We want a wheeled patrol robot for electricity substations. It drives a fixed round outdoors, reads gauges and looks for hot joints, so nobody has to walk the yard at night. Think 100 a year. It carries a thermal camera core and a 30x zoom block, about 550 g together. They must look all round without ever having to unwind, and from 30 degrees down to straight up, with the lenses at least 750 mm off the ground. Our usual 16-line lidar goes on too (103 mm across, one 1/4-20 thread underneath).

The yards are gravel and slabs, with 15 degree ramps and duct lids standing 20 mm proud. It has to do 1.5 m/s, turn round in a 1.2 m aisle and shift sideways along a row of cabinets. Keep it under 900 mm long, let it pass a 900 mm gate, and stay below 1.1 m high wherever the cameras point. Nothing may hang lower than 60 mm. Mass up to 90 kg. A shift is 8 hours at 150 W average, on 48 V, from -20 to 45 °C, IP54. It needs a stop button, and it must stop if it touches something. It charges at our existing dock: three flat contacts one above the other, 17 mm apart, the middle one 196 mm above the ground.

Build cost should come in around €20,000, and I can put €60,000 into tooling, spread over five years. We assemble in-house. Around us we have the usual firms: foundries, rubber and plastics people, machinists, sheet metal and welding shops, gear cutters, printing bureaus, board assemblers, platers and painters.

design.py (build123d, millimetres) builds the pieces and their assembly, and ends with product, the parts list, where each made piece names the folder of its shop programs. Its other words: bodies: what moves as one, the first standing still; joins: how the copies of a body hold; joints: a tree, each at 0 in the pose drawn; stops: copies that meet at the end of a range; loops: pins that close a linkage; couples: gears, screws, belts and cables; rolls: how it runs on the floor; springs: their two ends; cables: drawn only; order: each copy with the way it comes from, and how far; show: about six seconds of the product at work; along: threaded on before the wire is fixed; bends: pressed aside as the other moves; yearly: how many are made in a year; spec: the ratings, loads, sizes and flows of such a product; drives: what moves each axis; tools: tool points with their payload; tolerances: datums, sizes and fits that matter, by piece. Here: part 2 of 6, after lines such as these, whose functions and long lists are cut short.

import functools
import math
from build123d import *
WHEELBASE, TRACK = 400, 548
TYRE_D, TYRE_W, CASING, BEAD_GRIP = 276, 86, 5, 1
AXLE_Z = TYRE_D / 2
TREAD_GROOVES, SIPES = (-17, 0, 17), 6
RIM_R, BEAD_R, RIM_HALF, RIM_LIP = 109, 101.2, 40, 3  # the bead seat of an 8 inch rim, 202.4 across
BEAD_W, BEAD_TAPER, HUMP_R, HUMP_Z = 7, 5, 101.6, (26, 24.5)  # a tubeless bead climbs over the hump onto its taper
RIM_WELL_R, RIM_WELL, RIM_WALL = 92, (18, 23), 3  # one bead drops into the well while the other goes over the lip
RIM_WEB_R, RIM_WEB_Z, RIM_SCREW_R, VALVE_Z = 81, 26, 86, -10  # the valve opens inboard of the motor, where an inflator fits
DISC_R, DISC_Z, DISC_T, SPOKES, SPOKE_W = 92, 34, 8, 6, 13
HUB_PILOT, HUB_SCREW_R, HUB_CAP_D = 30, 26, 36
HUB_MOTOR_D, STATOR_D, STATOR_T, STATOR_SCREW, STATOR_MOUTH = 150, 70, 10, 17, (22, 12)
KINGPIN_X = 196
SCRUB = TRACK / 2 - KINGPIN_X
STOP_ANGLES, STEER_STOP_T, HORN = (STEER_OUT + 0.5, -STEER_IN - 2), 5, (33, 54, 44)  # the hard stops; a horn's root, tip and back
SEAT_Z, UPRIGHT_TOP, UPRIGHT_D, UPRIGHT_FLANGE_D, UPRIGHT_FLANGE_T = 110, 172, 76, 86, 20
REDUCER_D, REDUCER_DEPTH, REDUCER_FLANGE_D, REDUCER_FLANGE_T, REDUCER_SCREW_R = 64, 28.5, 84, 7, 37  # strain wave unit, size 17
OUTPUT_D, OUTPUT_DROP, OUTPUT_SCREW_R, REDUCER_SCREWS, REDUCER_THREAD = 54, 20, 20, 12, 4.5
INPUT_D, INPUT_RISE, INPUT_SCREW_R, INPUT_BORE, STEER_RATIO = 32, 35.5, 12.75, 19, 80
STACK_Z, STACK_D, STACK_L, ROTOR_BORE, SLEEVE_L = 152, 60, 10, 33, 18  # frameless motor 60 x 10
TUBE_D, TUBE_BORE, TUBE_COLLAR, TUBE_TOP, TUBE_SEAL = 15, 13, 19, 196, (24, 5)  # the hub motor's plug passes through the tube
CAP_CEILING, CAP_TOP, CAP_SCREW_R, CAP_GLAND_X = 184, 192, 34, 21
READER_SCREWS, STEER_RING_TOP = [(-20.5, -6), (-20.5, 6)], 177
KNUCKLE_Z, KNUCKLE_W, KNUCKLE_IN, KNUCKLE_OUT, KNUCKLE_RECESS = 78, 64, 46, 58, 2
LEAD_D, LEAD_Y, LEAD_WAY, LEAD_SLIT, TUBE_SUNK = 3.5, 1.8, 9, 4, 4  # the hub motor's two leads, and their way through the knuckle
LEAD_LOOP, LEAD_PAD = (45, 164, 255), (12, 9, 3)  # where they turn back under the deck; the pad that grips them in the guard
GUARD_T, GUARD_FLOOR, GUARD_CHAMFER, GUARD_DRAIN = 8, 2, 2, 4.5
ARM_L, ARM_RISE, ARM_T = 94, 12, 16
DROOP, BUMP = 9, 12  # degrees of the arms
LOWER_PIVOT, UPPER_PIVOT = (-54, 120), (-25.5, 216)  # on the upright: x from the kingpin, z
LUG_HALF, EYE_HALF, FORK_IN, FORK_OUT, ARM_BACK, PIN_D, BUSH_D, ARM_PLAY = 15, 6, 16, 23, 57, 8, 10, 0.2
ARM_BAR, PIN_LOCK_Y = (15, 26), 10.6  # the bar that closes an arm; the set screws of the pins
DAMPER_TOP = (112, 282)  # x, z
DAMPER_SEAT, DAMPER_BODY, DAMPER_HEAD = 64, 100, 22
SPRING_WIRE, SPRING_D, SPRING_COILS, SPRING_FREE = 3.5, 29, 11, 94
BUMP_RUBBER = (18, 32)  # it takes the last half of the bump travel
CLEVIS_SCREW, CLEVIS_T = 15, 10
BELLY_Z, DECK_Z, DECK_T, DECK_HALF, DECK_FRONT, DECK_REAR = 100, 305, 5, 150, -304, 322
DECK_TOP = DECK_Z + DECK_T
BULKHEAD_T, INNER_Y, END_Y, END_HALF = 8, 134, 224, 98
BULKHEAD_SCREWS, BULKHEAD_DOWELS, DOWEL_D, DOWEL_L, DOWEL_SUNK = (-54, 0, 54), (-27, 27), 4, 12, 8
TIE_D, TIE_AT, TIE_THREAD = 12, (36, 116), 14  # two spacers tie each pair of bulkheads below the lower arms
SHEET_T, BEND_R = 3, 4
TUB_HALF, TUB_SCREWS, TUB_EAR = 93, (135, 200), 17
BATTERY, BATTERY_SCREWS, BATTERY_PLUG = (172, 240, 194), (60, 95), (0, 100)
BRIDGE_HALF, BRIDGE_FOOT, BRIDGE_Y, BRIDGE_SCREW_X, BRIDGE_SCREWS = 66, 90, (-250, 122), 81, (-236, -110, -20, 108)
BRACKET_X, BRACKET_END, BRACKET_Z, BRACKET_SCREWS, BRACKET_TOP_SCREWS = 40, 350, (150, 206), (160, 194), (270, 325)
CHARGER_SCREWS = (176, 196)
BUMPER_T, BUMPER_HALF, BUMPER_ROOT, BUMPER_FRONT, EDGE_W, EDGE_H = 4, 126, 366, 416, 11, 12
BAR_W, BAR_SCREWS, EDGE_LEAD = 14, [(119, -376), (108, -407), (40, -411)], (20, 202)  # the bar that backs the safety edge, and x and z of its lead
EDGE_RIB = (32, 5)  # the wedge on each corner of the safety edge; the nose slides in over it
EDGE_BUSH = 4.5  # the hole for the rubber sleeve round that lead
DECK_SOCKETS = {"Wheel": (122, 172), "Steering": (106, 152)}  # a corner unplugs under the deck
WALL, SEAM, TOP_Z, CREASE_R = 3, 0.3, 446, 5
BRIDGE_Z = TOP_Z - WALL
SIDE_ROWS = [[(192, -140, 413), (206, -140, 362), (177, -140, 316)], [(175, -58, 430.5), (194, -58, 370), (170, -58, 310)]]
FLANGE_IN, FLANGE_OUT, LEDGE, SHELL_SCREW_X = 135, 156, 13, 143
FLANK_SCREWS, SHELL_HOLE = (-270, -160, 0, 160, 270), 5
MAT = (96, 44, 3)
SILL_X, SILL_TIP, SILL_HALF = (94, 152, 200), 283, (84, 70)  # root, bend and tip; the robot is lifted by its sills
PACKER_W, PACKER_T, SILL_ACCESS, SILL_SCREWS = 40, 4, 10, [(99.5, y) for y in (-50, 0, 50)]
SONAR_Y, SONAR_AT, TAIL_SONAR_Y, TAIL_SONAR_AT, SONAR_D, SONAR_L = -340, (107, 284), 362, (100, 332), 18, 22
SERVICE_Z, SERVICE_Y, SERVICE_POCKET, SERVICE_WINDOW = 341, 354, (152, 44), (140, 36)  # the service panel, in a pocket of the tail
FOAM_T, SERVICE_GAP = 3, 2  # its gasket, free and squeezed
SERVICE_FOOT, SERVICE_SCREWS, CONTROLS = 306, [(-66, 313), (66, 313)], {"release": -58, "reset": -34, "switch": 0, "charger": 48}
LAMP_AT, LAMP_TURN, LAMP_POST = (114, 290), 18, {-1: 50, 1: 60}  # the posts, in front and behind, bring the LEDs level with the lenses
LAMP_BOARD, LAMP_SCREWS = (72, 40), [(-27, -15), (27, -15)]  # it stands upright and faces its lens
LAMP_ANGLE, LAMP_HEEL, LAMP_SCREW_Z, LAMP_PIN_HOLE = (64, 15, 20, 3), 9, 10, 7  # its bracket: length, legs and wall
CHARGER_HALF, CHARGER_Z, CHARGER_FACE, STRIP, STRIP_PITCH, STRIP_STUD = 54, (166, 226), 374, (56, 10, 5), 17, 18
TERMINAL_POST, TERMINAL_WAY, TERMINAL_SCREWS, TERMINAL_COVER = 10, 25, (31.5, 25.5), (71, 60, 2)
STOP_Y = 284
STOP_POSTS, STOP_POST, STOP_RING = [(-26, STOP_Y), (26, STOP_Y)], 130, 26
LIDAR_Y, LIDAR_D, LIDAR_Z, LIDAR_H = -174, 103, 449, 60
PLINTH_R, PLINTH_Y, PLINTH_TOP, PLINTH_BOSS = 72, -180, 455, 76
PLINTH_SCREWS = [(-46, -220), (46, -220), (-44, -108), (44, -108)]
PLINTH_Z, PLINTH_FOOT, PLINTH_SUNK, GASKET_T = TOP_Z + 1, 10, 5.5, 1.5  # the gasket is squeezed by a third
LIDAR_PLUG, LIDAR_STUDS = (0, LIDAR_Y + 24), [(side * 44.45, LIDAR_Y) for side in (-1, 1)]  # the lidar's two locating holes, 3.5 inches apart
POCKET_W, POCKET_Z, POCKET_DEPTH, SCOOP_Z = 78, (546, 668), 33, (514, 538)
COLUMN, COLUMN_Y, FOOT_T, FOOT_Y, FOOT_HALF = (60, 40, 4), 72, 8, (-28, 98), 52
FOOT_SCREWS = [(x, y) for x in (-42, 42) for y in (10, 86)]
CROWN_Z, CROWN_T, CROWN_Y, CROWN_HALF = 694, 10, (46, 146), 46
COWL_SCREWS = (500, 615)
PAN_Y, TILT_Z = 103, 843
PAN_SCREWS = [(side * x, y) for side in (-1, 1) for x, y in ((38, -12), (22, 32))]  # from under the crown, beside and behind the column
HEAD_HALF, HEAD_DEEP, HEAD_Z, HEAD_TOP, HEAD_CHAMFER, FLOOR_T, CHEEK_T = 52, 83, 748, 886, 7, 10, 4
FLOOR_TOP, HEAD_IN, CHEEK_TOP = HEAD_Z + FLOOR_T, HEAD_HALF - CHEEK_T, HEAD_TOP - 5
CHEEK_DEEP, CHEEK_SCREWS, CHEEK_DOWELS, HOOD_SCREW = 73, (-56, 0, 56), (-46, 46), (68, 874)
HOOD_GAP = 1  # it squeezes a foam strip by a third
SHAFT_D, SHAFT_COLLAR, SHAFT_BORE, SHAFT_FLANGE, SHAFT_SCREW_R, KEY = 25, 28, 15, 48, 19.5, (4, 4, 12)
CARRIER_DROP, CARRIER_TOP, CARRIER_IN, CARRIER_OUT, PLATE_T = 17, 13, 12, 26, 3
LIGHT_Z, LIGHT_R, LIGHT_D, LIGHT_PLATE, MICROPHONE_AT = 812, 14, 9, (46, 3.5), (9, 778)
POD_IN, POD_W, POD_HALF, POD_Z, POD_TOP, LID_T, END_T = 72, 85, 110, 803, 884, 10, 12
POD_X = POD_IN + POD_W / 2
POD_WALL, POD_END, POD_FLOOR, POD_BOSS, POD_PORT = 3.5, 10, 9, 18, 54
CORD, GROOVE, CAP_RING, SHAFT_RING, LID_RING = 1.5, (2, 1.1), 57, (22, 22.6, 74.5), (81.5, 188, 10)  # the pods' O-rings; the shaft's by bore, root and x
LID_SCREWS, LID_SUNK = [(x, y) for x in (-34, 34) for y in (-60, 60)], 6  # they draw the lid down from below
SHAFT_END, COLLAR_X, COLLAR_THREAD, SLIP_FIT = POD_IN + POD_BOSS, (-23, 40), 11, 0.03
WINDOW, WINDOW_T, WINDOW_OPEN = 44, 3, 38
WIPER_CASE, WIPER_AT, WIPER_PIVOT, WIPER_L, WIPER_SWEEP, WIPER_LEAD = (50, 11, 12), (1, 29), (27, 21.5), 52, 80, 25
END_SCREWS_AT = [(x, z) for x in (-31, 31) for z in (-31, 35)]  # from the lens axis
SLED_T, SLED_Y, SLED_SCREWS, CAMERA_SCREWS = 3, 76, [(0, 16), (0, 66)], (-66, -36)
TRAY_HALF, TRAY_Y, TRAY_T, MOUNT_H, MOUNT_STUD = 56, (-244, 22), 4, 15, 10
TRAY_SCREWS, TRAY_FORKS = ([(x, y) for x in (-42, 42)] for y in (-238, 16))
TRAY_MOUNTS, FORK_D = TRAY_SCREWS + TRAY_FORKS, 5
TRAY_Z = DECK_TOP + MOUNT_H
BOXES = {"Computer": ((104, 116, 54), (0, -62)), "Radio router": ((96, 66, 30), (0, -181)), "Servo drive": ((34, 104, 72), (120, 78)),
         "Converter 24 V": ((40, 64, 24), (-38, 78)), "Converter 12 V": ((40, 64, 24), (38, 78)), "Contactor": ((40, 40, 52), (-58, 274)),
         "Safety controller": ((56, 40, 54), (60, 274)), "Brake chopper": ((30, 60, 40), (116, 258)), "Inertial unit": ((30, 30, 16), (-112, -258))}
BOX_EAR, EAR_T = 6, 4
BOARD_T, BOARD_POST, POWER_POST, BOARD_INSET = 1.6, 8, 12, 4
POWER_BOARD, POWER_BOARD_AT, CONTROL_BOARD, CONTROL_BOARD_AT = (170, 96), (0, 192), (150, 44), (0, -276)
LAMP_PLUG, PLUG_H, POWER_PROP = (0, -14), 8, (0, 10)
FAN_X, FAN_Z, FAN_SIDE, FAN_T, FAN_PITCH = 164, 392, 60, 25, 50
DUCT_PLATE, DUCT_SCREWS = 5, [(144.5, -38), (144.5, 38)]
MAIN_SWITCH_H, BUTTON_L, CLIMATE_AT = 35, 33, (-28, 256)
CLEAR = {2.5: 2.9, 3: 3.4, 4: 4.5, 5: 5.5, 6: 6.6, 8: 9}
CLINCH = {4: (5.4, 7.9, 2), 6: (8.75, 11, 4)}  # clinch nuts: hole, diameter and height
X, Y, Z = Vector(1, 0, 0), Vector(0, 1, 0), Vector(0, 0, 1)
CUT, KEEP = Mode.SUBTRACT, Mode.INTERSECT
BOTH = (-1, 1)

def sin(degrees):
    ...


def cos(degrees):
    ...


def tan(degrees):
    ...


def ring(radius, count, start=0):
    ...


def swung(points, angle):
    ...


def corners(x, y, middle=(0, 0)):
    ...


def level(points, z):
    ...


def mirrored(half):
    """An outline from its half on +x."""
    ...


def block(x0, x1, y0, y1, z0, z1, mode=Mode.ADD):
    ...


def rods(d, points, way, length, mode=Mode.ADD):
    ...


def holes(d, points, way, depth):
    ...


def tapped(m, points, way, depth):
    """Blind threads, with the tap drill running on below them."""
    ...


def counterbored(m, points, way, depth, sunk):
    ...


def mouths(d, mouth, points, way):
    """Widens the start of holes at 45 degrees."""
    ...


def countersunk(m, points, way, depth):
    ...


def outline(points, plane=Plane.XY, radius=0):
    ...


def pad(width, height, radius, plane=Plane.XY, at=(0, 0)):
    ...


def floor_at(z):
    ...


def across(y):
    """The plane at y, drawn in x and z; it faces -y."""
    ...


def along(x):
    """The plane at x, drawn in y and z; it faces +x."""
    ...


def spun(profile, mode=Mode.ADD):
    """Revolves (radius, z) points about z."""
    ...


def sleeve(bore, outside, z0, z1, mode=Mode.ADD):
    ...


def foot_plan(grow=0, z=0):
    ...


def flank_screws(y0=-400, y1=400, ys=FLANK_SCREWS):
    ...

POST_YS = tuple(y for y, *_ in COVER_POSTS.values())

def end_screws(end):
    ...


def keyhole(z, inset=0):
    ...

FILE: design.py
def make_plinth_gasket():
    with BuildPart() as gasket:
        extrude(keyhole(TOP_Z, 1), GASKET_T)
        holes(PLINTH_BOSS + 1, [(0, LIDAR_Y, TOP_Z)], Z, GASKET_T)
        holes(PLINTH_FOOT + 0.5, level(PLINTH_SCREWS, TOP_Z), Z, GASKET_T)
    return gasket.part


def bumper_outline(grow):
    """The bumper's front, which the safety edge follows."""
    return [(BUMPER_HALF + grow, -BUMPER_ROOT), (BUMPER_HALF + grow, -BUMPER_FRONT - grow + 2), (60, -BUMPER_FRONT - grow - 2)]


EDGE_Z = BRACKET_Z[1] + BUMPER_T - EDGE_H


def make_safety_edge():
    with BuildPart() as edge:
        with BuildSketch(floor_at(EDGE_Z)) as strip:
            Polygon(*mirrored(bumper_outline(EDGE_W))[::-1], align=None)
            fillet([v for v in strip.vertices() if v.Y < -BUMPER_ROOT - 1 and abs(v.X) > 100], 6)
            Polygon(*mirrored(bumper_outline(0))[::-1], align=None, mode=CUT)
        extrude(amount=EDGE_H)
        (length, height), top, tip = EDGE_RIB, EDGE_Z + EDGE_H, -BUMPER_FRONT - 2
        for side in BOTH:
            extrude(outline([(tip, top), (tip + length - 2, top + height), (tip + length, top)], along(side * BUMPER_HALF)), side * EDGE_W)
    return edge.part


def make_bumper_bar():
    """With the bumper plate it backs the safety edge's whole height."""
    with BuildPart() as bar:
        extrude(outline(mirrored(bumper_outline(0)), floor_at(EDGE_Z)), EDGE_H - BUMPER_T)
        extrude(outline(mirrored(bumper_outline(-BAR_W)), floor_at(EDGE_Z)), EDGE_H, mode=CUT)
        holes(CLEAR[4], level(mirrored(BAR_SCREWS), EDGE_Z), Z, EDGE_H)
        holes(EDGE_BUSH, [(EDGE_LEAD[0], -BUMPER_FRONT - 2, EDGE_LEAD[1])], Y, BAR_W)
    return bar.part


# ---------------------------------------------------------------- Wheels: z is the axle, outward from the tyre's middle

def make_tyre():
    r, half, bead = TYRE_D / 2, TYRE_W / 2, RIM_HALF - RIM_LIP
    with BuildPart() as tyre:
        with BuildSketch(Plane.XZ) as casing:
            Polygon((BEAD_R - BEAD_GRIP, -bead), (RIM_R + 0.5, -bead), (RIM_R + 3, -half), (r - 2, -half), (r, -20), (r, 20), (r - 2, half), (RIM_R + 3, half), (RIM_R + 0.5, bead), (BEAD_R - BEAD_GRIP, bead), align=None)
            fillet([v for v in casing.vertices() if abs(v.X - r + 2) < 0.1], 17)
            add(outline([(RIM_R + 2, CASING - half + 2), (r - CASING - 3, CASING - half), (r - CASING - 3, half - CASING), (RIM_R + 2, half - CASING - 2)], radius=7), mode=CUT)
            with Locations((BEAD_R, 0)):
                Rectangle(34, 2 * (bead - BEAD_W), mode=CUT)
            with Locations(*[(r, z) for z in TREAD_GROOVES]):
                Rectangle(6, 3, mode=CUT)
        revolve(axis=Axis.Z)
        for side in BOTH:
            with Locations((0, 0, side * 32)), PolarLocations(r, SIPES, 30 * (side > 0)):
                Box(9, 2, 24, mode=CUT)
    return tyre.part


def rim_bed():
    """One half, as (radius, z), from the lip to the floor of the well."""
    lip, low = RIM_HALF - RIM_LIP, round(BEAD_R - BEAD_W * tan(BEAD_TAPER), 1)
    return [(BEAD_R, lip), (low, lip - BEAD_W), (low, HUMP_Z[0]), (HUMP_R, HUMP_Z[1]), (HUMP_R, RIM_WELL[1]), (RIM_WELL_R, RIM_WELL[0])]


def make_rim():
    inner, bore, flare, (floor, mouth) = RIM_HALF - RIM_LIP, RIM_WELL_R - RIM_WALL, BEAD_R - 4, RIM_WELL
    with BuildPart() as rim:
        spun([(flare + 1, -RIM_HALF), (RIM_R, -RIM_HALF), (RIM_R, -inner), *[(r, -z) for r, z in rim_bed()], *rim_bed()[::-1], (RIM_R, inner),
              (RIM_R, RIM_HALF), (DISC_R + 1.1, RIM_HALF), (DISC_R + 0.1, RIM_HALF - 1), (DISC_R + 0.1, DISC_Z), (RIM_WEB_R, DISC_Z), (RIM_WEB_R, RIM_WEB_Z), (bore, RIM_WEB_Z),
              (bore, -floor - 2), (flare, -mouth - 1.5), (flare, 1 - RIM_HALF)])
        holes(4, level(ring(RIM_SCREW_R, SPOKES), DISC_Z), -Z, DISC_Z - RIM_WEB_Z)
        holes(8.3, [(RIM_WELL_R, 0, VALVE_Z)], -X, RIM_WALL + 1)  # valve
    return rim.part


def make_spoke_disc():
    top, step = DISC_Z + DISC_T, 360 / SPOKES
    with BuildPart() as disc:
        with BuildSketch(floor_at(DISC_Z)):
            Circle(DISC_R)
            Circle(HUB_PILOT / 2, mode=CUT)
            edge = [(r * cos(step / 2) + w * sin(step / 2), r * sin(step / 2) - w * cos(step / 2)) for r, w in ((34, 13), (58, SPOKE_W / 2), (82, SPOKE_W / 2))]
            with PolarLocations(0, SPOKES, step / 2):  # between the spokes
                add(outline([*edge[::-1], *[(x, -y) for x, y in edge], (86, 0)], radius=3.2), mode=CUT)
            with PolarLocations(0, SPOKES):  # each spoke forks toward the hub
                add(outline([(30, -8), (60, 0), (30, 8)], radius=2.2), mode=CUT)
        extrude(amount=DISC_T)
        holes(CLEAR[4], level(ring(RIM_SCREW_R, SPOKES), top), -Z, DISC_T)
        counterbored(5, level(ring(HUB_SCREW_R, SPOKES, step / 2), top), -Z, DISC_T, 4)
    return disc.part


def make_hub_cap():
    top, r = DISC_Z + DISC_T, (HUB_PILOT + 0.07) / 2
    with BuildPart() as cap:
        spun([(0, top - 3.5), (r - 0.5, top - 3.5), (r, top - 3), (r, top), (HUB_CAP_D / 2, top), (HUB_CAP_D / 2, top + 2), (HUB_CAP_D / 2 - 4, top + 4), (0, top + 4)])
    return cap.part


# ---------------------------------------------------------------- Head covers: the pan axis is at x = y = 0

def head_plan(inset):
    x, y, c = HEAD_HALF - inset, HEAD_DEEP - inset, HEAD_CHAMFER - 0.6 * inset
    return mirrored([(x - c, -y), (x, c - y), (x, y - c), (x - c, y)])


def make_hood():
    badge = across(-HEAD_DEEP)
    with BuildPart() as hood:
        extrude(outline(head_plan(0), floor_at(HEAD_Z)), HEAD_TOP - HEAD_Z)
        chamfer(hood.faces().sort_by(Axis.Z)[-1].edges(), 2)
        extrude(outline(head_plan(WALL), floor_at(HEAD_Z)), HEAD_TOP - HEAD_Z - WALL, mode=CUT)
        block(-HEAD_HALF, HEAD_HALF, -CHEEK_DEEP - HOOD_GAP, CHEEK_DEEP + HOOD_GAP, HEAD_Z, CHEEK_TOP + HOOD_GAP, CUT)
        y, z = HOOD_SCREW
        for side, end in corners(1, 1):  # bosses with brass inserts
            boss = [(HEAD_IN - 9, y - 4.4), (HEAD_IN - 0.1, y - 4.4), (HEAD_IN - 0.1, HEAD_DEEP - 5), (HEAD_IN - 3, HEAD_DEEP - 2), (HEAD_IN - 9, HEAD_DEEP - 2)]
            extrude(outline([(side * u, end * v) for u, v in boss], floor_at(z - 5)), HEAD_TOP + 3 - z)
            holes(4, [(side * HEAD_IN, end * y, z)], -X * side, 9)
        with BuildSketch(badge):  # the ring round the fill light, and the microphone's slot
            with Locations((0, LIGHT_Z)):
                Circle(27)
                Circle(25, mode=CUT)
            with Locations((0, MICROPHONE_AT[1])):
                SlotOverall(24, 3)
        extrude(amount=-1, mode=CUT)
        holes(LIGHT_D, [(x, -HEAD_DEEP, LIGHT_Z + z) for x, z in ring(LIGHT_R, 4)], Y, WALL)
        holes(2, [(MICROPHONE_AT[0], -HEAD_DEEP, MICROPHONE_AT[1])], Y, WALL)
    return hood.part


# ---------------------------------------------------------------- Pods: the tilt axis is x, through the origin; the hub's side is -x

POD_LOW, POD_HIGH, TUB_END = POD_Z - TILT_Z, POD_TOP - TILT_Z, POD_HALF - END_T
LID_Z = POD_HIGH - LID_T


def make_pod():
    half, inner = POD_W / 2, POD_W / 2 - POD_WALL
    with BuildPart() as pod:
        block(-half, half, -TUB_END, TUB_END, POD_LOW, LID_Z)
        chamfer(pod.edges().filter_by(Axis.Y).group_by(Axis.Z)[0], 4)
        end, boss = TUB_END - POD_END, POD_BOSS - half
        extrude(outline([(-inner, -end), (inner, -end), (inner, end), (-inner, end)], floor_at(LID_Z), 9), POD_LOW + POD_FLOOR - LID_Z, mode=CUT)
        with BuildSketch(floor_at(POD_LOW + POD_FLOOR)) as hub:
            Polygon((-half, -44), (-inner, -44), (-inner, -32), (boss, -17), (boss, 17), (-inner, 32), (-inner, 44), (-half, 44), align=None)
            fillet([v for v in hub.vertices() if abs(v.Y) < 40], 9)
        extrude(amount=LID_Z - POD_LOW - POD_FLOOR)
        holes(SHAFT_D + SLIP_FIT, [(-half, 0, 0)], X, POD_BOSS)
        mouths(SHAFT_D + SLIP_FIT, SHAFT_D + 2, [(-half, 0, 0)], X)
        holes(6, [(FLAT_AT - POD_X, 0, LID_Z)], -Z, LID_Z - 5)
        counterbored(4, level(LID_SCREWS, POD_LOW), Z, POD_FLOOR, LID_SUNK)
        for side in BOTH:
            holes(POD_PORT, [(0, side * TUB_END, 0)], -Y * side, POD_END)
            tapped(3, [(x, side * TUB_END, z) for x, z in END_SCREWS_AT if z < 0], -Y * side, 8)
        tapped(3, level(SLED_SCREWS + [(x, -y) for x, y in SLED_SCREWS], POD_LOW + POD_FLOOR), -Z, 6)
    return pod.part


def make_pod_lid():
    half = POD_W / 2
    with BuildPart() as lid:
        block(-half, half, -TUB_END, TUB_END, LID_Z, POD_HIGH)
        chamfer(lid.edges().filter_by(Axis.Y).group_by(Axis.Z)[-1], 7)
        extrude(pad(POD_W - 28, 2 * TUB_END - 28, 7, floor_at(LID_Z)), LID_T - 3, mode=CUT)
        with BuildSketch(floor_at(LID_Z)):
            for grow, mode in ((GROOVE[0], Mode.ADD), (-GROOVE[0], CUT)):
                RectangleRounded(LID_RING[0] + grow, LID_RING[1] + grow, LID_RING[2] + grow / 2, mode=mode)
        extrude(amount=GROOVE[1], mode=CUT)
        tapped(4, level(LID_SCREWS, LID_Z), Z, 6.5)
        for side in BOTH:
            tapped(3, [(x, side * TUB_END, z) for x, z in END_SCREWS_AT if z > 0], -Y * side, 8)
    return lid.part


def end_cap():
    """A pod's end, on z = 0 and facing +z, with the lens axis through the origin and +y up."""
    half = POD_W / 2
    with BuildPart() as cap:
        extrude(outline(mirrored([(half - 4, POD_LOW), (half, POD_LOW + 4), (half, POD_HIGH - 7), (half - 7, POD_HIGH)]), radius=5), END_T)
        chamfer(cap.faces().sort_by(Axis.Z)[-1].edges(), 2)
        counterbored(3, level(END_SCREWS_AT, END_T), -Z, END_T, 6)
        with BuildSketch():  # the O-ring's groove
            Circle(CAP_RING / 2 + GROOVE[0])
            Circle(CAP_RING / 2, mode=CUT)
        extrude(amount=GROOVE[1], mode=CUT)
    return cap.part


def make_thermal_bezel():
    with BuildPart() as bezel:
        add(end_cap())
        sleeve(48, 56, END_T - 3, END_T, CUT)
        holes(30, [(0, 0, END_T)], -Z, END_T)
        holes(38, [(0, 0, END_T)], -Z, 5)
    return bezel.part


def make_camera_bezel():
    with BuildPart() as bezel:
        add(end_cap())
        extrude(pad(WINDOW + 1, WINDOW + 1, 5, floor_at(END_T)), -WINDOW_T, mode=CUT)
        extrude(pad(WINDOW_OPEN, WINDOW_OPEN, 5), END_T, mode=CUT)
        holes(2.5, [(0, WIPER_LEAD, 0)], Z, END_T)
    return bezel.part


def make_pod_cap():
    with BuildPart() as cap:
        add(end_cap())
        holes(POD_PORT, [(0, 0, 0)], Z, END_T - 3)
    return cap.part



ARM_REACH = Vector(-ARM_L * cos(ARM_RISE), 0, ARM_L * sin(ARM_RISE))
INNER_PIVOTS = [(KINGPIN_X + x + ARM_REACH.X, z + ARM_REACH.Z) for x, z in (LOWER_PIVOT, UPPER_PIVOT)]
BULKHEAD_YS = [end * (y + BULKHEAD_T / 2) for end in BOTH for y in (INNER_Y, END_Y)]
PIVOT_HOLES, BULKHEAD_PINS = [(side * x, 0, z) for side in BOTH for x, z in INNER_PIVOTS], [(x, BULKHEAD_T / 2, DECK_Z) for x in BULKHEAD_DOWELS]
TIE_HOLES, TIE_L = [(x, 0, z) for x, z in mirrored([TIE_AT])], END_Y - INNER_Y - BULKHEAD_T
NOSE_GLANDS, DROP_SENSOR, CHARGER_GLAND, SPEAKER_WAY = [(-86, -268), (86, -268)], (0, -348), (0, 262), (0, 30)


def box_screws(name):
    (_, length, _), (x, y) = BOXES[name]
    return [(x, y + end * (length / 2 + BOX_EAR)) for end in BOTH]


def board_screws(size, at=(0, 0)):
    props = [(at[0] + POWER_PROP[0], at[1] + POWER_PROP[1])] if size == POWER_BOARD else []
    return corners(size[0] / 2 - BOARD_INSET, size[1] / 2 - BOARD_INSET, at) + props


def lamp_place(side, end):
    return Pos(side * LAMP_AT[0], end * LAMP_AT[1], 0) * Rot(0, 0, 90 - 90 * end - side * end * LAMP_TURN)


LAMP_POSTS = [tuple((lamp_place(*signs) * Pos(x, 0)).position)[:2] for signs in corners(1, 1) for x, _ in LAMP_SCREWS]
LAMP_FACE = Plane((0, LAMP_HEEL, LAMP_SCREW_Z - LAMP_SCREWS[0][1]), -X, Y)  # the board's back, on its bracket
LAMP_THREADS, LAMP_PINS = ([LAMP_FACE.from_local_coords(p) for p in level(points, 0)] for points in (LAMP_SCREWS, [LAMP_PLUG]))


def lamp_seat(side, end):
    return Pos(0, 0, DECK_TOP + LAMP_POST[end]) * lamp_place(side, end)


def make_lamp_bracket():
    """An angle on two posts; the lamp shines toward +y."""
    length, foot, height, wall = LAMP_ANGLE
    with BuildPart() as bracket:
        block(-length / 2, length / 2, LAMP_HEEL - foot, LAMP_HEEL, 0, wall)
        block(-length / 2, length / 2, LAMP_HEEL - wall, LAMP_HEEL, 0, height)
        holes(CLEAR[3], [(x, 0, 0) for x, _ in LAMP_SCREWS], Z, wall)
        holes(3, LAMP_THREADS, -Y, wall)
        holes(LAMP_PIN_HOLE, LAMP_PINS, -Y, wall)  # clears the pins of the board's socket
    return bracket.part


def all_corners(points):
    return [(i * x, j * y) for i in BOTH for j in BOTH for x, y in points]


DECK_BOXES = [name for name in BOXES if name not in ("Computer", "Radio router", "Servo drive")]
BRIDGE_FEET = [(side * BRIDGE_SCREW_X, y) for side in BOTH for y in BRIDGE_SCREWS]

DECK_HOLES = {CLEAR[5]: [(x, y) for x in BULKHEAD_SCREWS for y in BULKHEAD_YS] + all_corners([(DAMPER_TOP[0] + k * CLEVIS_SCREW, WHEELBASE / 2) for k in BOTH]),
              CLEAR[4]: mirrored(flank_screws(ys=POST_YS)), 28: [BATTERY_PLUG]}
DECK_THREADS = {3: board_screws(POWER_BOARD, POWER_BOARD_AT) + board_screws(CONTROL_BOARD, CONTROL_BOARD_AT) + LAMP_POSTS,
                4: [*[(side * SHELL_SCREW_X, y) for side in BOTH for y in FLANK_SCREWS], *end_screws(-1), *end_screws(1), *TRAY_MOUNTS, *STOP_POSTS, *SERVICE_SCREWS, *mirrored(DUCT_SCREWS),
                    *all_corners(box_screws("Servo drive")), *[p for name in DECK_BOXES for p in box_screws(name)]],
                5: BRIDGE_FEET + mirrored(SILL_SCREWS),
                12: [*NOSE_GLANDS, CHARGER_GLAND, CLIMATE_AT],
                16: all_corners(DECK_SOCKETS.values())}
DECK_DOWELS, DECK_SLOTS = ([(x, y) for y in BULKHEAD_YS] for x in BULKHEAD_DOWELS)  # one dowel of a bulkhead stands in a reamed hole, the other in a slot


def make_deck():
    with BuildPart() as deck:
        extrude(pad(2 * DECK_HALF, DECK_REAR - DECK_FRONT, 14, floor_at(DECK_Z), (0, (DECK_FRONT + DECK_REAR) / 2)), DECK_T)
        for d, points in (*DECK_HOLES.items(), *DECK_THREADS.items(), (DOWEL_D, DECK_DOWELS)):
            holes(d, level(points, DECK_TOP), -Z, DECK_T)
        mouths(DOWEL_D, DOWEL_D + 1, level(DECK_DOWELS, DECK_Z), Z)
        with BuildSketch(floor_at(DECK_Z)), Locations(*DECK_SLOTS):
            SlotCenterToCenter(2, DOWEL_D + 0.1)
        extrude(amount=DECK_T, mode=CUT)
    return deck.part


def bulkhead(half, bottom):
    """Drawn on y = 0, and BULKHEAD_T thick toward +y."""
    with BuildPart() as plate:
        block(-half, half, 0, BULKHEAD_T, bottom, DECK_Z)
        fillet(plate.edges().filter_by(Axis.Y).group_by(Axis.Z)[0], 6)
        holes(PIN_D, PIVOT_HOLES, Y, BULKHEAD_T)
        mouths(PIN_D, PIN_D + 1, PIVOT_HOLES, Y)
        holes(CLEAR[5], TIE_HOLES, Y, BULKHEAD_T)
        tapped(5, [(x, BULKHEAD_T / 2, DECK_Z) for x in BULKHEAD_SCREWS], -Z, 13)
        holes(DOWEL_D, BULKHEAD_PINS, -Z, DOWEL_SUNK + 1)
    return plate.part


def make_inner_bulkhead():
    half = TUB_HALF - SHEET_T
    with BuildPart() as plate:
        add(bulkhead(half, BELLY_Z + SHEET_T))
        for side in BOTH:
            tapped(5, [(side * half, BULKHEAD_T / 2, z) for z in TUB_SCREWS], -X * side, 11)
    return plate.part


def make_end_bulkhead():
    with BuildPart() as plate:
        add(bulkhead(END_HALF, BELLY_Z))
        holes(CLEAR[5], [(side * BRACKET_X, 0, z) for side in BOTH for z in BRACKET_SCREWS], Y, BULKHEAD_T)
        extrude(pad(130, 40, 12, across(0), (0, 262)), -BULKHEAD_T, mode=CUT)
        extrude(pad(48, 96, 12, across(0), (0, 176)), -BULKHEAD_T, mode=CUT)
    return plate.part


def make_bulkhead_spacer():
    """Its length sets the arms' end float."""
    with BuildPart() as spacer:
        rods(TIE_D, [(0, 0, 0)], Z, TIE_L)
        chamfer(spacer.edges().filter_by(GeomType.CIRCLE), 0.5)
        for z, way in ((0, Z), (TIE_L, -Z)):
            tapped(5, [(0, 0, z)], way, TIE_THREAD)
    return spacer.part


def make_bracket():
    """Carries the bumper in front and the charging block behind; its middle plane is x = 0."""
    root, (low, top) = END_Y + BULKHEAD_T, BRACKET_Z
    with BuildPart() as bracket:
        extrude(outline([(root, low), (root + 20, low), (BRACKET_END - 20, CHARGER_Z[0]), (BRACKET_END, CHARGER_Z[0]), (BRACKET_END, top), (root, top)], along(0)), BULKHEAD_T / 2, both=True)
        tapped(5, [(0, root, z) for z in BRACKET_SCREWS], Y, 14)
        tapped(5, [(0, y, top) for y in BRACKET_TOP_SCREWS], -Z, 10)
        tapped(4, [(0, BRACKET_END, z) for z in CHARGER_SCREWS], -Y, 10)
    return bracket.part


def make_bumper_plate():
    with BuildPart() as plate:
        extrude(outline(mirrored([(24, -308), (24, -258), (52, -258), (52, -312), *bumper_outline(0)]), floor_at(BRACKET_Z[1])), BUMPER_T)  # the notch is the driver's way to the nose
        fillet([e for e in plate.edges().filter_by(Axis.Z) if e.center().Y > -320], 6)
        holes(CLEAR[5], [(side * BRACKET_X, -y, BRACKET_Z[1]) for side in BOTH for y in BRACKET_TOP_SCREWS], Z, BUMPER_T)
        holes(SONAR_D + 0.4, [(*DROP_SENSOR, BRACKET_Z[1])], Z, BUMPER_T)
        holes(4, level(mirrored(BAR_SCREWS), BRACKET_Z[1]), Z, BUMPER_T)
    return plate.part


def bent(middle, start, length):
    """A strip of SHEET_T along y, bent at the inner corners of a middle line in x and z."""
    with BuildSketch(across(start)) as section:
        with BuildLine():
            FilletPolyline(*middle, radius=BEND_R + SHEET_T / 2)
            offset(amount=SHEET_T / 2, side=Side.BOTH, kind=Kind.INTERSECTION)
        make_face()
        for (x, z), (u, v) in ((middle[0], middle[1]), (middle[-1], middle[-2])):  # square ends
            out = Vector(x - u, z - v).normalized()
            with Locations((x + out.X * SHEET_T, z + out.Y * SHEET_T)):
                Rectangle(2 * SHEET_T, 2 * SHEET_T, math.degrees(math.atan2(out.Y, out.X)), mode=CUT)
    extrude(section.sketch, -length)


TUB_END_Y, TUB_TOP = INNER_Y + BULKHEAD_T, DECK_Z - 1


def make_battery_tub():
    """One half; the battery's screws tie the two together."""
    x, z = TUB_HALF - SHEET_T / 2, BELLY_Z + SHEET_T / 2
    with BuildPart() as tub:
        bent([(SEAM, z), (x, z), (x, TUB_TOP)], -TUB_END_Y, 2 * TUB_END_Y)
        for end in BOTH:
            for z in TUB_SCREWS:
                extrude(pad(TUB_EAR, TUB_EAR, 3, along(TUB_HALF), (end * (INNER_Y + BULKHEAD_T / 2), z)), -SHEET_T)
        holes(CLEAR[5], [(-TUB_HALF, end * (INNER_Y + BULKHEAD_T / 2), z) for end in BOTH for z in TUB_SCREWS], X, 2 * TUB_HALF)
        holes(CLEAR[6], level(corners(*BATTERY_SCREWS), BELLY_Z), Z, SHEET_T)
    return tub.part


SILL_Z = DECK_Z - PACKER_T - SHEET_T / 2


def make_sill():
    (root, knee, tip), (wide, narrow) = SILL_X, SILL_HALF
    with BuildPart() as sill:
        bent([(root, SILL_Z), (knee, SILL_Z), (tip, SILL_TIP)], -wide, 2 * wide)
        for end in BOTH:
            extrude(outline([(knee + 8, end * wide), (tip + 4, end * wide), (tip + 4, end * (narrow - 1.4))]), DECK_Z, mode=CUT)
        holes(CLEAR[5], level(SILL_SCREWS, DECK_Z), -Z, 10)
        holes(SILL_ACCESS, [(SHELL_SCREW_X, 0, DECK_Z)], -Z, 10)  # for the side panel's screw
    return sill.part


def make_sill_packer():
    """Leaves the side panel's flange room between deck and sill."""
    with BuildPart() as packer:
        extrude(pad(PACKER_W, 2 * SILL_HALF[0], 2, floor_at(DECK_Z), (SILL_X[0] + PACKER_W / 2, 0)), -PACKER_T)
        holes(CLEAR[5], level(SILL_SCREWS, DECK_Z), -Z, PACKER_T)
    return packer.part


SERVICE_HALF, SERVICE_TOP = SERVICE_POCKET[0] / 2, SERVICE_Z + 26
SERVICE_HOLES = {name: 22.3 if name == "switch" else 16.2 for name in CONTROLS}
SERVICE_FOOT_HOLES = SERVICE_SCREWS + [(x, y) for x, y in end_screws(1) if y > SERVICE_FOOT and abs(x) < SERVICE_HALF]  # the tips of the tail's screws need room


def make_service_panel():
    """Its x is the robot's y."""
    low, upright = DECK_TOP + SHEET_T / 2, SERVICE_Y - SHEET_T / 2
    with BuildPart() as panel:
        bent([(SERVICE_FOOT, low), (upright, low), (upright, SERVICE_TOP)], -SERVICE_HALF, 2 * SERVICE_HALF)
        holes(CLEAR[4], [(y, -x, DECK_TOP) for x, y in SERVICE_FOOT_HOLES], Z, SHEET_T)
        for name, x in CONTROLS.items():
            holes(SERVICE_HOLES[name], [(SERVICE_Y, -x, SERVICE_Z)], -X, SHEET_T)
    return panel.part


def make_service_gasket():
    with BuildPart() as gasket:
        extrude(pad(SERVICE_POCKET[0] - 1, SERVICE_POCKET[1] + 4, 6, across(SERVICE_Y), (0, SERVICE_Z)), -FOAM_T)
        extrude(pad(*SERVICE_WINDOW, 4, across(SERVICE_Y), (0, SERVICE_Z)), -FOAM_T, mode=CUT)
    return gasket.part


def vent_face(depth):
    """So far behind the side panel's louvre; it faces inward."""
    top, shoulder = (Vector(x, 0, z) for x, _, z in SIDE_ROWS[1][:2])
    return Plane((top + shoulder) / 2, Y, (top - shoulder).cross(Y)).offset(depth)


FAN_SCREWS = corners(FAN_PITCH / 2, FAN_PITCH / 2, (0, FAN_Z))


def make_fan_duct():
    """Carries a fan, and leads its air to the filter mat, which the side panel presses on its mouth."""
    half, face, plate = FAN_SIDE / 2 + 2, vent_face(WALL + MAT[2] - 0.8), FAN_X + DUCT_PLATE
    low, high = FAN_Z - half, FAN_Z + half

    def mouth(inset, out=0):
        return sorted([(p.X, p.Z) for p in (face.from_local_coords((0, k * (MAT[1] / 2 - inset), -out)) for k in BOTH)], key=lambda p: p[1])

    with BuildPart() as duct:
        extrude(outline([(FAN_X, low), (plate + 3, low), *mouth(0), (plate, high), (FAN_X, high)], across(0)), MAT[0] / 2, both=True)
        extrude(outline([(plate, low + WALL), (plate + 1.5, low + WALL), *mouth(WALL, 0.5), (plate, high - 5)], across(0)), MAT[0] / 2 - WALL, both=True, mode=CUT)
        holes(FAN_SIDE - 3, [(FAN_X, 0, FAN_Z)], X, DUCT_PLATE)
        holes(4, [(FAN_X, *p) for p in FAN_SCREWS], X, DUCT_PLATE)
        for x, y in DUCT_SCREWS:
            leg = [(x - 5.5, DECK_TOP), (x + 11, DECK_TOP), (plate, low - 20), (plate, low), (FAN_X - 3, low), (x + 5, DECK_TOP + 20), (x + 5, DECK_TOP + EAR_T), (x - 5.5, DECK_TOP + EAR_T)]
            extrude(outline(leg, across(y)), 6, both=True)
        holes(CLEAR[4], level(DUCT_SCREWS, DECK_TOP), Z, EAR_T)
    return duct.part


BRIDGE_WINDOWS = [(-185, 372, 76, 74), (-68, 372, 76, 74), (55, 372, 84, 74)]  # y, z, length, height
BRIDGE_GROMMET, COLUMN_GROMMET = (20, 15, SHEET_T), (25, 19, COLUMN[2])  # hole, bore and wall
BRIDGE_HOLES = {14: [(0, LIDAR_Y)], 18: [LIDAR_PLUG], BRIDGE_GROMMET[0]: [(0, COLUMN_Y)], 10: [SPEAKER_WAY], 9: TRAY_SCREWS}


def make_bridge():
    x, low, top = BRIDGE_HALF - SHEET_T / 2, DECK_TOP + SHEET_T / 2, BRIDGE_Z - SHEET_T / 2
    with BuildPart() as bridge:
        bent([(-BRIDGE_FOOT, low), (-x, low), (-x, top), (x, top), (x, low), (BRIDGE_FOOT, low)], BRIDGE_Y[0], BRIDGE_Y[1] - BRIDGE_Y[0])
        holes(CLEAR[5], level(BRIDGE_FEET, DECK_TOP), Z, SHEET_T)
        for d, points in (*BRIDGE_HOLES.items(), (CLINCH[6][0], FOOT_SCREWS), (CLINCH[4][0], PLINTH_SCREWS)):
            holes(d, level(points, BRIDGE_Z), -Z, SHEET_T)
        for y, z, length, height in BRIDGE_WINDOWS:
            extrude(pad(length, height, 12, along(0), (y, z)), BRIDGE_HALF, both=True, mode=CUT)
    return bridge.part


def make_tray():
    """It slides out forward: its forks lie under two shoulder screws."""
    with BuildPart() as tray:
        extrude(pad(2 * TRAY_HALF, TRAY_Y[1] - TRAY_Y[0], 6, floor_at(TRAY_Z), (0, sum(TRAY_Y) / 2)), TRAY_T)
        holes(CLEAR[4], level(TRAY_SCREWS, TRAY_Z), Z, TRAY_T)
        with BuildSketch(floor_at(TRAY_Z)), Locations(*[(x, y + 10) for x, y in TRAY_FORKS]):
            SlotCenterToCenter(20, FORK_D + 0.5, rotation=90)
        extrude(amount=TRAY_T, mode=CUT)
        holes(4, level(box_screws("Computer") + box_screws("Radio router"), TRAY_Z), Z, TRAY_T)
    return tray.part


def make_stop_seat():
    """The stop button's nut clamps the top cover to it, and it takes the blow."""
    with BuildPart() as seat:
        extrude(pad(68, 31, 6, floor_at(BRIDGE_Z), (0, STOP_Y - 2)), -PLATE_T)
        holes(22.3, [(0, STOP_Y, BRIDGE_Z)], -Z, PLATE_T)
        countersunk(4, level(STOP_POSTS, BRIDGE_Z), -Z, PLATE_T)
    return seat.part


STRIP_ZS = [sum(CHARGER_Z) / 2 + k * STRIP_PITCH for k in (-1, 0, 1)]
STRIP_Y = CHARGER_FACE - 1 - STRIP[2]


def terminal_screws(y):
    return [(x, y, z) for x, z in corners(*TERMINAL_SCREWS, (0, STRIP_ZS[1]))]


def make_charging_block():
    with BuildPart() as insulator:
        extrude(pad(2 * CHARGER_HALF, CHARGER_Z[1] - CHARGER_Z[0], 5, across(CHARGER_FACE), (0, sum(CHARGER_Z) / 2)), CHARGER_FACE - BRACKET_END)
        counterbored(4, [(side * BRACKET_X, CHARGER_FACE, z) for side in BOTH for z in CHARGER_SCREWS], -Y, 30, 16)
        extrude(pad(60, 48, 4, across(BRACKET_END), (0, STRIP_ZS[1])), BRACKET_END - STRIP_Y + 5, mode=CUT)
        for z in STRIP_ZS:
            extrude(pad(STRIP[0] + 0.6, STRIP[1] + 0.6, 2, across(STRIP_Y), (0, z)), STRIP_Y - CHARGER_FACE, mode=CUT)
            holes(CLEAR[3], [(side * STRIP_STUD, STRIP_Y, z) for side in BOTH], -Y, 5)
            holes(9, [(0, STRIP_Y, z)], -Y, 5)
        tapped(3, terminal_screws(BRACKET_END), Y, 8)
    return insulator.part


def make_charging_strip():
    with BuildPart() as strip:
        extrude(pad(*STRIP[:2], 2), STRIP[2])
        holes(3, [(side * STRIP_STUD, 0, 0) for side in BOTH], Z, STRIP[2])
        holes(4, [(0, 0, 0)], Z, STRIP[2])  # the terminal's post
    return strip.part


def make_terminal_cover():
    width, height, thickness = TERMINAL_COVER
    with BuildPart() as cover:
        extrude(pad(width, height, 2, across(BRACKET_END), (0, STRIP_ZS[1])), thickness)
        holes(2.3, [(TERMINAL_WAY, BRACKET_END, z) for z in STRIP_ZS], -Y, thickness)
        holes(CLEAR[3], terminal_screws(BRACKET_END), -Y, thickness)
    return cover.part


FOOT_TOP, COLUMN_PORT_Z, PAN_PILOT = BRIDGE_Z + FOOT_T, 640, 34
TAB_SCREWS = [sum(POCKET_Z) / 2 + k for k in (-32, 32)]


def make_mast_foot():
    with BuildPart() as foot:
        extrude(foot_plan(z=BRIDGE_Z), FOOT_T)
        holes(CLEAR[6], level(FOOT_SCREWS, BRIDGE_Z), Z, FOOT_T)
        holes(28, [(0, COLUMN_Y, BRIDGE_Z)], Z, FOOT_T)
        holes(10, [(*SPEAKER_WAY, BRIDGE_Z)], Z, FOOT_T)
    return foot.part


def make_mast_column():
    width, depth, wall = COLUMN
    with BuildPart() as column:
        extrude(pad(width, depth, wall + 1, floor_at(FOOT_TOP), (0, COLUMN_Y)), CROWN_Z - FOOT_TOP)
        extrude(pad(width - 2 * wall, depth - 2 * wall, 1, floor_at(FOOT_TOP), (0, COLUMN_Y)), CROWN_Z - FOOT_TOP, mode=CUT)
        holes(4, [(-width / 2, COLUMN_Y, z) for z in TAB_SCREWS], X, width)
        holes(4, [(0, COLUMN_Y + depth / 2, z) for z in COWL_SCREWS], -Y, wall)
        holes(COLUMN_GROMMET[0], [(0, COLUMN_Y + depth / 2, COLUMN_PORT_Z)], -Y, wall)
    return column.part


def make_mast_crown():
    with BuildPart() as crown:
        extrude(pad(2 * CROWN_HALF, CROWN_Y[1] - CROWN_Y[0], 8, floor_at(CROWN_Z), (0, sum(CROWN_Y) / 2)), CROWN_T)
        holes(CLEAR[6], [(x, PAN_Y + y, CROWN_Z) for x, y in PAN_SCREWS], Z, CROWN_T)
        holes(PAN_PILOT + 0.4, [(0, PAN_Y, CROWN_Z)], Z, CROWN_T)
    return crown.part


# ---------------------------------------------------------------- Suspension

def make_arm():
    """From the outer pivot at the origin to the inner one on +x; +y is toward the robot's end."""
    r, eye = ARM_T / 2, 12
    with BuildPart() as arm:
        with BuildSketch() as plan:
            inner, near, far = ARM_L + r, FORK_OUT - ARM_PLAY, ARM_PLAY - ARM_BACK
            Polygon((-r, -FORK_OUT), (14, -FORK_OUT), (ARM_L - 16, far), (inner, far), (inner, eye - ARM_BACK), (ARM_L - 14, eye - ARM_BACK), (ARM_L - 14, near - eye), (inner, near - eye),
                    (inner, near), (-r, near), (-r, FORK_IN), (ARM_BAR[0], FORK_IN), (ARM_BAR[0], -FORK_IN), (-r, -FORK_IN), align=None)
            Polygon((ARM_BAR[1], -20), (ARM_L - 23, -43), (ARM_L - 23, FORK_IN), (ARM_BAR[1], FORK_IN), align=None, mode=CUT)  # the damper's way
            fillet([v for v in plan.vertices() if 0 < v.X < ARM_L], 4.5)
        extrude(amount=r, both=True)
        with BuildSketch(Plane.XZ):
            SlotCenterPoint((ARM_L / 2, 0), (ARM_L, 0), ARM_T + 0.002)
        extrude(amount=ARM_BACK + 1, both=True, mode=KEEP)
        holes(BUSH_D, [(x, FORK_OUT, 0) for x in (0, ARM_L)], -Y, ARM_BACK + FORK_OUT)
    return arm.part


def make_clevis():
    """Hangs under the deck; the damper's pin is the y axis."""
    top = DECK_Z - DAMPER_TOP[1]
    with BuildPart() as clevis:
        block(-21, 21, -LUG_HALF, LUG_HALF, top - CLEVIS_T, top)
        for side in BOTH:
            block(-9, 9, side * (EYE_HALF + 0.2), side * LUG_HALF, -9, top - CLEVIS_T)
        fillet(clevis.edges().filter_by(Axis.Z), 2)
        holes(PIN_D, [(0, -LUG_HALF, 0)], Y, 2 * LUG_HALF)
        holes(4, [(0, PIN_LOCK_Y, 0)], X, 9)
        holes(5, [(side * CLEVIS_SCREW, 0, top) for side in BOTH], -Z, CLEVIS_T)
    return clevis.part


def damper_length(swing):
    """Eye to eye, with the arms swung up by so many degrees."""
    x, z = INNER_PIVOTS[0]
    return math.dist((x + ARM_L * cos(ARM_RISE - swing), z - ARM_L * sin(ARM_RISE - swing)), DAMPER_TOP)


DAMPER_L, PISTON_Z = damper_length(0), 70
SPRING_L = DAMPER_L - DAMPER_HEAD - DAMPER_SEAT


def damper_eye(z):
    rods(17, [(0, -EYE_HALF, z)], Y, 2 * EYE_HALF)
    holes(PIN_D + 0.06, [(0, -EYE_HALF, z)], Y, 2 * EYE_HALF)


def make_damper_body():
    with BuildPart() as body:
        spun([(0, 5), (6, 5), (6, 16), (14, 22), (14, DAMPER_SEAT - 4), (15, DAMPER_SEAT - 4), (15, DAMPER_SEAT), (10.5, DAMPER_SEAT), (10.5, DAMPER_BODY), (0, DAMPER_BODY)])
        damper_eye(0)
        holes(16, [(0, 0, PISTON_Z + damper_length(BUMP) - DAMPER_L)], Z, damper_length(-DROOP) - damper_length(BUMP) + 8)
        holes(8.1, [(0, 0, DAMPER_BODY)], -Z, 20)
    return body.part


def make_damper_rod():
    with BuildPart() as rod:
        rods(15.9, [(0, 0, PISTON_Z)], Z, 8)
        rods(8, [(0, 0, PISTON_Z)], Z, DAMPER_L - 12 - PISTON_Z)
    return rod.part


def make_damper_head():
    seat = DAMPER_L - DAMPER_HEAD
    with BuildPart() as head:
        spun([(0, seat - 2), (10.5, seat - 2), (10.5, seat), (15, seat), (15, seat + 3), (6, seat + 7), (6, DAMPER_L - 5), (0, DAMPER_L - 5)])
        damper_eye(DAMPER_L)
        holes(8, [(0, 0, seat - 2)], Z, DAMPER_HEAD - 9)
    return head.part


def make_spring():
    with BuildPart() as spring:
        sleeve(SPRING_D - 2 * SPRING_WIRE, SPRING_D, 0, SPRING_L)
    return spring.part


def make_bump_rubber():
    (d, length), top = BUMP_RUBBER, DAMPER_L - DAMPER_HEAD - 2
    with BuildPart() as rubber:
        spun([(3.9, top), (d / 2, top), (d / 2, top - length / 2), (d / 2 - 3, top - length), (3.9, top - length)])
    return rubber.part


# ---------------------------------------------------------------- Steering: the kingpin is the z axis, and +x points outward

OUTPUT_Z, INPUT_Z = SEAT_Z - OUTPUT_DROP, SEAT_Z + INPUT_RISE
FLANGE_SCREWS, OUTPUT_SCREWS = ring(REDUCER_SCREW_R, REDUCER_SCREWS), ring(OUTPUT_SCREW_R, REDUCER_SCREWS)
INPUT_SCREWS, CAP_SCREWS = ring(INPUT_SCREW_R, 6), ring(CAP_SCREW_R, 4, 45)
STATOR_SCREWS = corners(STATOR_SCREW, STATOR_SCREW, (0, AXLE_Z))
TUBE_SEAT = TUBE_D + 1
LEAD_X, GUARD_Z = (KNUCKLE_IN + KNUCKLE_OUT) / 2, KNUCKLE_Z - GUARD_T
GUARD_SCREWS = [p for side in BOTH for p in ((40, side * 20), *swung([(25, 0)], side * 105))]
STOP_SCREWS, LEAD_Z = FLANGE_SCREWS[5:9], GUARD_Z + GUARD_FLOOR + LEAD_D / 2


def make_upright():
    x, z = LOWER_PIVOT
    with BuildPart() as upright:
        with BuildSketch(floor_at(SEAT_Z)) as foot:
            Circle(UPRIGHT_FLANGE_D / 2)
            with Locations((x + 6, 0)):
                Rectangle(30, 2 * LUG_HALF)
            with Locations((x - 4, 0)):
                RectangleRounded(32, 2 * EYE_HALF + 0.4, 4.2, mode=CUT)
            fillet([v for v in foot.vertices() if abs(abs(v.Y) - LUG_HALF) < 0.01 and v.X > x], 4.2)
        extrude(amount=UPRIGHT_FLANGE_T)
        rods(UPRIGHT_D, [(0, 0, SEAT_Z)], Z, UPRIGHT_TOP - SEAT_Z)
        deep, stack = SEAT_Z + REDUCER_DEPTH + 1, STACK_D / 2 + 0.025
        spun([(0, SEAT_Z), (REDUCER_D / 2 + 0.5, SEAT_Z), (REDUCER_D / 2, SEAT_Z + 0.5), (REDUCER_D / 2, deep), (28.7, deep), (28.7, STACK_Z), (stack, STACK_Z),
              (stack, UPRIGHT_TOP - 0.5), (stack + 0.5, UPRIGHT_TOP), (0, UPRIGHT_TOP)], CUT)
        tapped(3, level(FLANGE_SCREWS, SEAT_Z), Z, 7)
        tapped(4, level(CAP_SCREWS, UPRIGHT_TOP), -Z, 12)
        holes(PIN_D, [(x, -LUG_HALF, z)], Y, 2 * LUG_HALF)
        holes(4, [(x, PIN_LOCK_Y, SEAT_Z)], Z, z - SEAT_Z)
    return upright.part


def make_upright_cap():
    x, z = UPPER_PIVOT
    with BuildPart() as cap:
        spun([(0, CAP_CEILING), (27.5, CAP_CEILING), (27.5, UPRIGHT_TOP - 2.5), (STACK_D / 2, UPRIGHT_TOP - 2.5), (STACK_D / 2, UPRIGHT_TOP), (UPRIGHT_D / 2, UPRIGHT_TOP), (UPRIGHT_D / 2, CAP_TOP), (0, CAP_TOP)])
        extrude(pad(18, 2 * LUG_HALF, 3, floor_at(CAP_TOP), (x, 0)), z + 9 - CAP_TOP)
        holes(PIN_D, [(x, -LUG_HALF, z)], Y, 2 * LUG_HALF)
        holes(4, [(x, 0, z)], Z, 9)
        holes(CLEAR[4], level(CAP_SCREWS, CAP_TOP), -Z, CAP_TOP - UPRIGHT_TOP)
        for d, x in ((12, CAP_GLAND_X), (TUBE_D + 1, 0)):
            holes(d, [(x, 0, CAP_TOP)], -Z, CAP_TOP - CAP_CEILING)
        holes(TUBE_SEAL[0], [(0, 0, CAP_TOP)], -Z, TUBE_SEAL[1])
        mouths(TUBE_SEAL[0], TUBE_SEAL[0] + 1, [(0, 0, CAP_TOP)], -Z)
        tapped(3, level(READER_SCREWS, CAP_CEILING), Z, 7)
    return cap.part


def make_knuckle():
    half, top = KNUCKLE_W / 2, OUTPUT_Z + KNUCKLE_RECESS
    with BuildPart() as knuckle:
        with BuildSketch(floor_at(KNUCKLE_Z)):
            Circle(half)
            Rectangle(KNUCKLE_OUT, KNUCKLE_W, align=(Align.MIN, Align.CENTER))
        extrude(amount=top - KNUCKLE_Z)
        with BuildSketch(along(KNUCKLE_IN)):
            with Locations((0, AXLE_Z)):
                Circle(half)
                Rectangle(KNUCKLE_W, AXLE_Z - top, align=(Align.CENTER, Align.MAX))
        extrude(amount=KNUCKLE_OUT - KNUCKLE_IN)
        holes(OUTPUT_D + 0.04, [(0, 0, top)], -Z, KNUCKLE_RECESS)
        holes(TUBE_SEAT, [(0, 0, top)], -Z, top - KNUCKLE_Z)
        holes(TUBE_COLLAR + 1, [(0, 0, KNUCKLE_Z)], Z, TUBE_SUNK)
        holes(LEAD_WAY, [(LEAD_X, 0, KNUCKLE_Z)], Z, AXLE_Z - KNUCKLE_Z)
        mouths(LEAD_WAY, LEAD_WAY + 2, [(LEAD_X, 0, KNUCKLE_Z)], Z)
        block(LEAD_X, KNUCKLE_OUT, -LEAD_SLIT / 2, LEAD_SLIT / 2, KNUCKLE_Z, AXLE_Z, CUT)  # the leads are laid in from the side, with their plug on
        holes(4, level(GUARD_SCREWS, KNUCKLE_Z), Z, top - KNUCKLE_Z)
        counterbored(3, level(OUTPUT_SCREWS, KNUCKLE_Z), Z, top - KNUCKLE_Z, 4)
        holes(HUB_PILOT + 0.04, [(KNUCKLE_OUT, 0, AXLE_Z)], -X, KNUCKLE_OUT - KNUCKLE_IN)
        countersunk(6, [(KNUCKLE_IN, *p) for p in STATOR_SCREWS], X, KNUCKLE_OUT - KNUCKLE_IN)
    return knuckle.part


def make_cable_guard():
    """A skid under the knuckle; the hub motor's leads lie in its channel."""
    with BuildPart() as guard:
        with BuildSketch(floor_at(GUARD_Z)) as plan:
            Circle(KNUCKLE_W / 2)
            Rectangle(KNUCKLE_OUT + 1, KNUCKLE_W, align=(Align.MIN, Align.CENTER))
            fillet(plan.vertices().group_by(Axis.X)[-1], 6)
        extrude(amount=GUARD_T)
        chamfer(guard.faces().sort_by(Axis.Z)[0].edges(), GUARD_CHAMFER)
        with BuildSketch(floor_at(KNUCKLE_Z)):
            SlotCenterPoint((LEAD_X / 2 - 1, 0), (0, 0), LEAD_WAY + 1)
        extrude(amount=GUARD_FLOOR - GUARD_T, mode=CUT)
        holes(GUARD_DRAIN, [(0, 0, GUARD_Z)], Z, GUARD_FLOOR)  # the cable tube drains through it
        countersunk(4, level(GUARD_SCREWS, GUARD_Z), Z, GUARD_T)
    return guard.part


def make_steering_stop():
    """Lies under the reducer's flange; its horns meet the knuckle's leg."""
    (root, tip, back), half = HORN, KNUCKLE_W / 2
    horn = [(root - 9, half - 12), (root, half), (tip, half), (tip, back), (0, back)]
    outward, inward = swung(horn, STOP_ANGLES[0]), swung([(u, -v) for u, v in horn], STOP_ANGLES[1])
    with BuildPart() as stop:
        with BuildSketch():
            add(outline([(0, 0), *outward, *inward[::-1]], radius=2))
            Circle(REDUCER_D / 2 + 0.3, mode=CUT)
            with Locations(*STOP_SCREWS):
                Circle(CLEAR[3] / 2, mode=CUT)
        extrude(amount=STEER_STOP_T / 2, both=True)
    return stop.part


def make_cable_tube():
    r, bore, seat, collar = TUBE_D / 2 - 0.015, TUBE_BORE / 2, TUBE_SEAT / 2 + 0.02, KNUCKLE_Z + TUBE_SUNK
    with BuildPart() as tube:
        spun([(bore, collar - 2), (TUBE_COLLAR / 2, collar - 2), (TUBE_COLLAR / 2, collar), (seat, collar), (seat, OUTPUT_Z - 2), (r, OUTPUT_Z), (r, TUBE_TOP - 0.5), (r - 0.5, TUBE_TOP), (bore, TUBE_TOP)])
    return tube.part


def make_lead_pad():
    """Under the knuckle; it presses the leads on the floor of the guard's channel."""
    with BuildPart() as grip:
        extrude(pad(*LEAD_PAD[:2], 1, floor_at(KNUCKLE_Z), (LEAD_X / 2 + 6, 0)), -LEAD_PAD[2])
    return grip.part


def make_tube_bush():
    """It is slit to go round the leads, and keeps them off the tube's mouth."""
    r = TUBE_BORE / 2 + 0.02
    with BuildPart() as bush:
        spun([(5, TUBE_TOP - 6), (r - 0.5, TUBE_TOP - 6), (r, TUBE_TOP - 5), (r, TUBE_TOP), (8, TUBE_TOP), (8, TUBE_TOP + 2), (5, TUBE_TOP + 2)])
        fillet(bush.edges().filter_by(GeomType.CIRCLE).group_by(Axis.Z)[-1].sort_by(SortBy.RADIUS)[0], 1.8)
        block(0, 9, -0.25, 0.25, TUBE_TOP - 6, TUBE_TOP + 2, CUT)
    return bush.part


def make_edge_bush():
    with BuildPart() as bush:
        sleeve(2.8, EDGE_BUSH + 0.2, 0, BAR_W + 3)
    return bush.part


def make_rotor_sleeve():
    r, top = ROTOR_BORE / 2 - 0.015, INPUT_Z + SLEEVE_L
    with BuildPart() as hub:
        spun([(INPUT_BORE / 2, INPUT_Z), (INPUT_D / 2 + 0.015, INPUT_Z), (INPUT_D / 2 + 0.015, INPUT_Z - 2), (18, INPUT_Z - 2), (18, STACK_Z), (r, STACK_Z), (r, top - 0.5), (r - 0.5, top), (INPUT_BORE / 2, top)])
        holes(CLEAR[3], level(INPUT_SCREWS, top), -Z, SLEEVE_L)
    return hub.part

def make_reducer_housing():
    with BuildPart() as case:
        spun([(12.45, SEAT_Z - 2), (OUTPUT_D / 2 + 0.05, SEAT_Z - 2), (OUTPUT_D / 2 + 0.05, OUTPUT_Z + 3), (REDUCER_D / 2, OUTPUT_Z + 3), (REDUCER_D / 2, SEAT_Z - REDUCER_FLANGE_T),
              (REDUCER_FLANGE_D / 2, SEAT_Z - REDUCER_FLANGE_T), (REDUCER_FLANGE_D / 2, SEAT_Z), (REDUCER_D / 2 - 0.015, SEAT_Z), (REDUCER_D / 2 - 0.015, SEAT_Z + REDUCER_DEPTH - 0.8),
              (REDUCER_D / 2 - 0.8, SEAT_Z + REDUCER_DEPTH), (12.05, SEAT_Z + REDUCER_DEPTH), (12.05, SEAT_Z)])
        holes(3.5, level(FLANGE_SCREWS, SEAT_Z), -Z, REDUCER_FLANGE_T)
    return case.part


def make_reducer_output():
    with BuildPart() as output:
        spun([(12.05, OUTPUT_Z), (OUTPUT_D / 2 - 0.5, OUTPUT_Z), (OUTPUT_D / 2, OUTPUT_Z + 0.5), (OUTPUT_D / 2, SEAT_Z - 2.1), (12.05, SEAT_Z - 2.1)])
        holes(3, level(OUTPUT_SCREWS, OUTPUT_Z), Z, REDUCER_THREAD)
    return output.part


def make_reducer_input():
    with BuildPart() as shaft:
        sleeve(INPUT_BORE, 24, OUTPUT_Z + 1, INPUT_Z)
        sleeve(INPUT_BORE, INPUT_D, SEAT_Z + REDUCER_DEPTH + 0.1, INPUT_Z)
        holes(3, level(INPUT_SCREWS, INPUT_Z), -Z, REDUCER_THREAD)
    return shaft.part


def make_steering_stator():
    with BuildPart() as stator:
        sleeve(43, STACK_D, STACK_Z, STACK_Z + STACK_L)
        sleeve(44, 56.4, STACK_Z - 4.5, STACK_Z + STACK_L + 4.5)  # end windings
    return stator.part


def make_steering_rotor():
    with BuildPart() as rotor:
        sleeve(ROTOR_BORE, 41.8, STACK_Z, STACK_Z + STACK_L)
    return rotor.part


def make_steering_encoder_ring():
    with BuildPart() as disc:
        sleeve(TUBE_D, 34, STEER_RING_TOP - 7, STEER_RING_TOP)
        holes(3, [(0, 0, STEER_RING_TOP - 2.5)], X, 17)
    return disc.part


def make_steering_encoder_reader():
    with BuildPart() as reader:
        extrude(pad(15, 22, 3, floor_at(CAP_CEILING), (-16.5, 0)), -6)
        holes(3.2, level(READER_SCREWS, CAP_CEILING), -Z, 6)
    return reader.part


MOTOR_BACK, MOTOR_FACE = KNUCKLE_OUT - SCRUB, DISC_Z
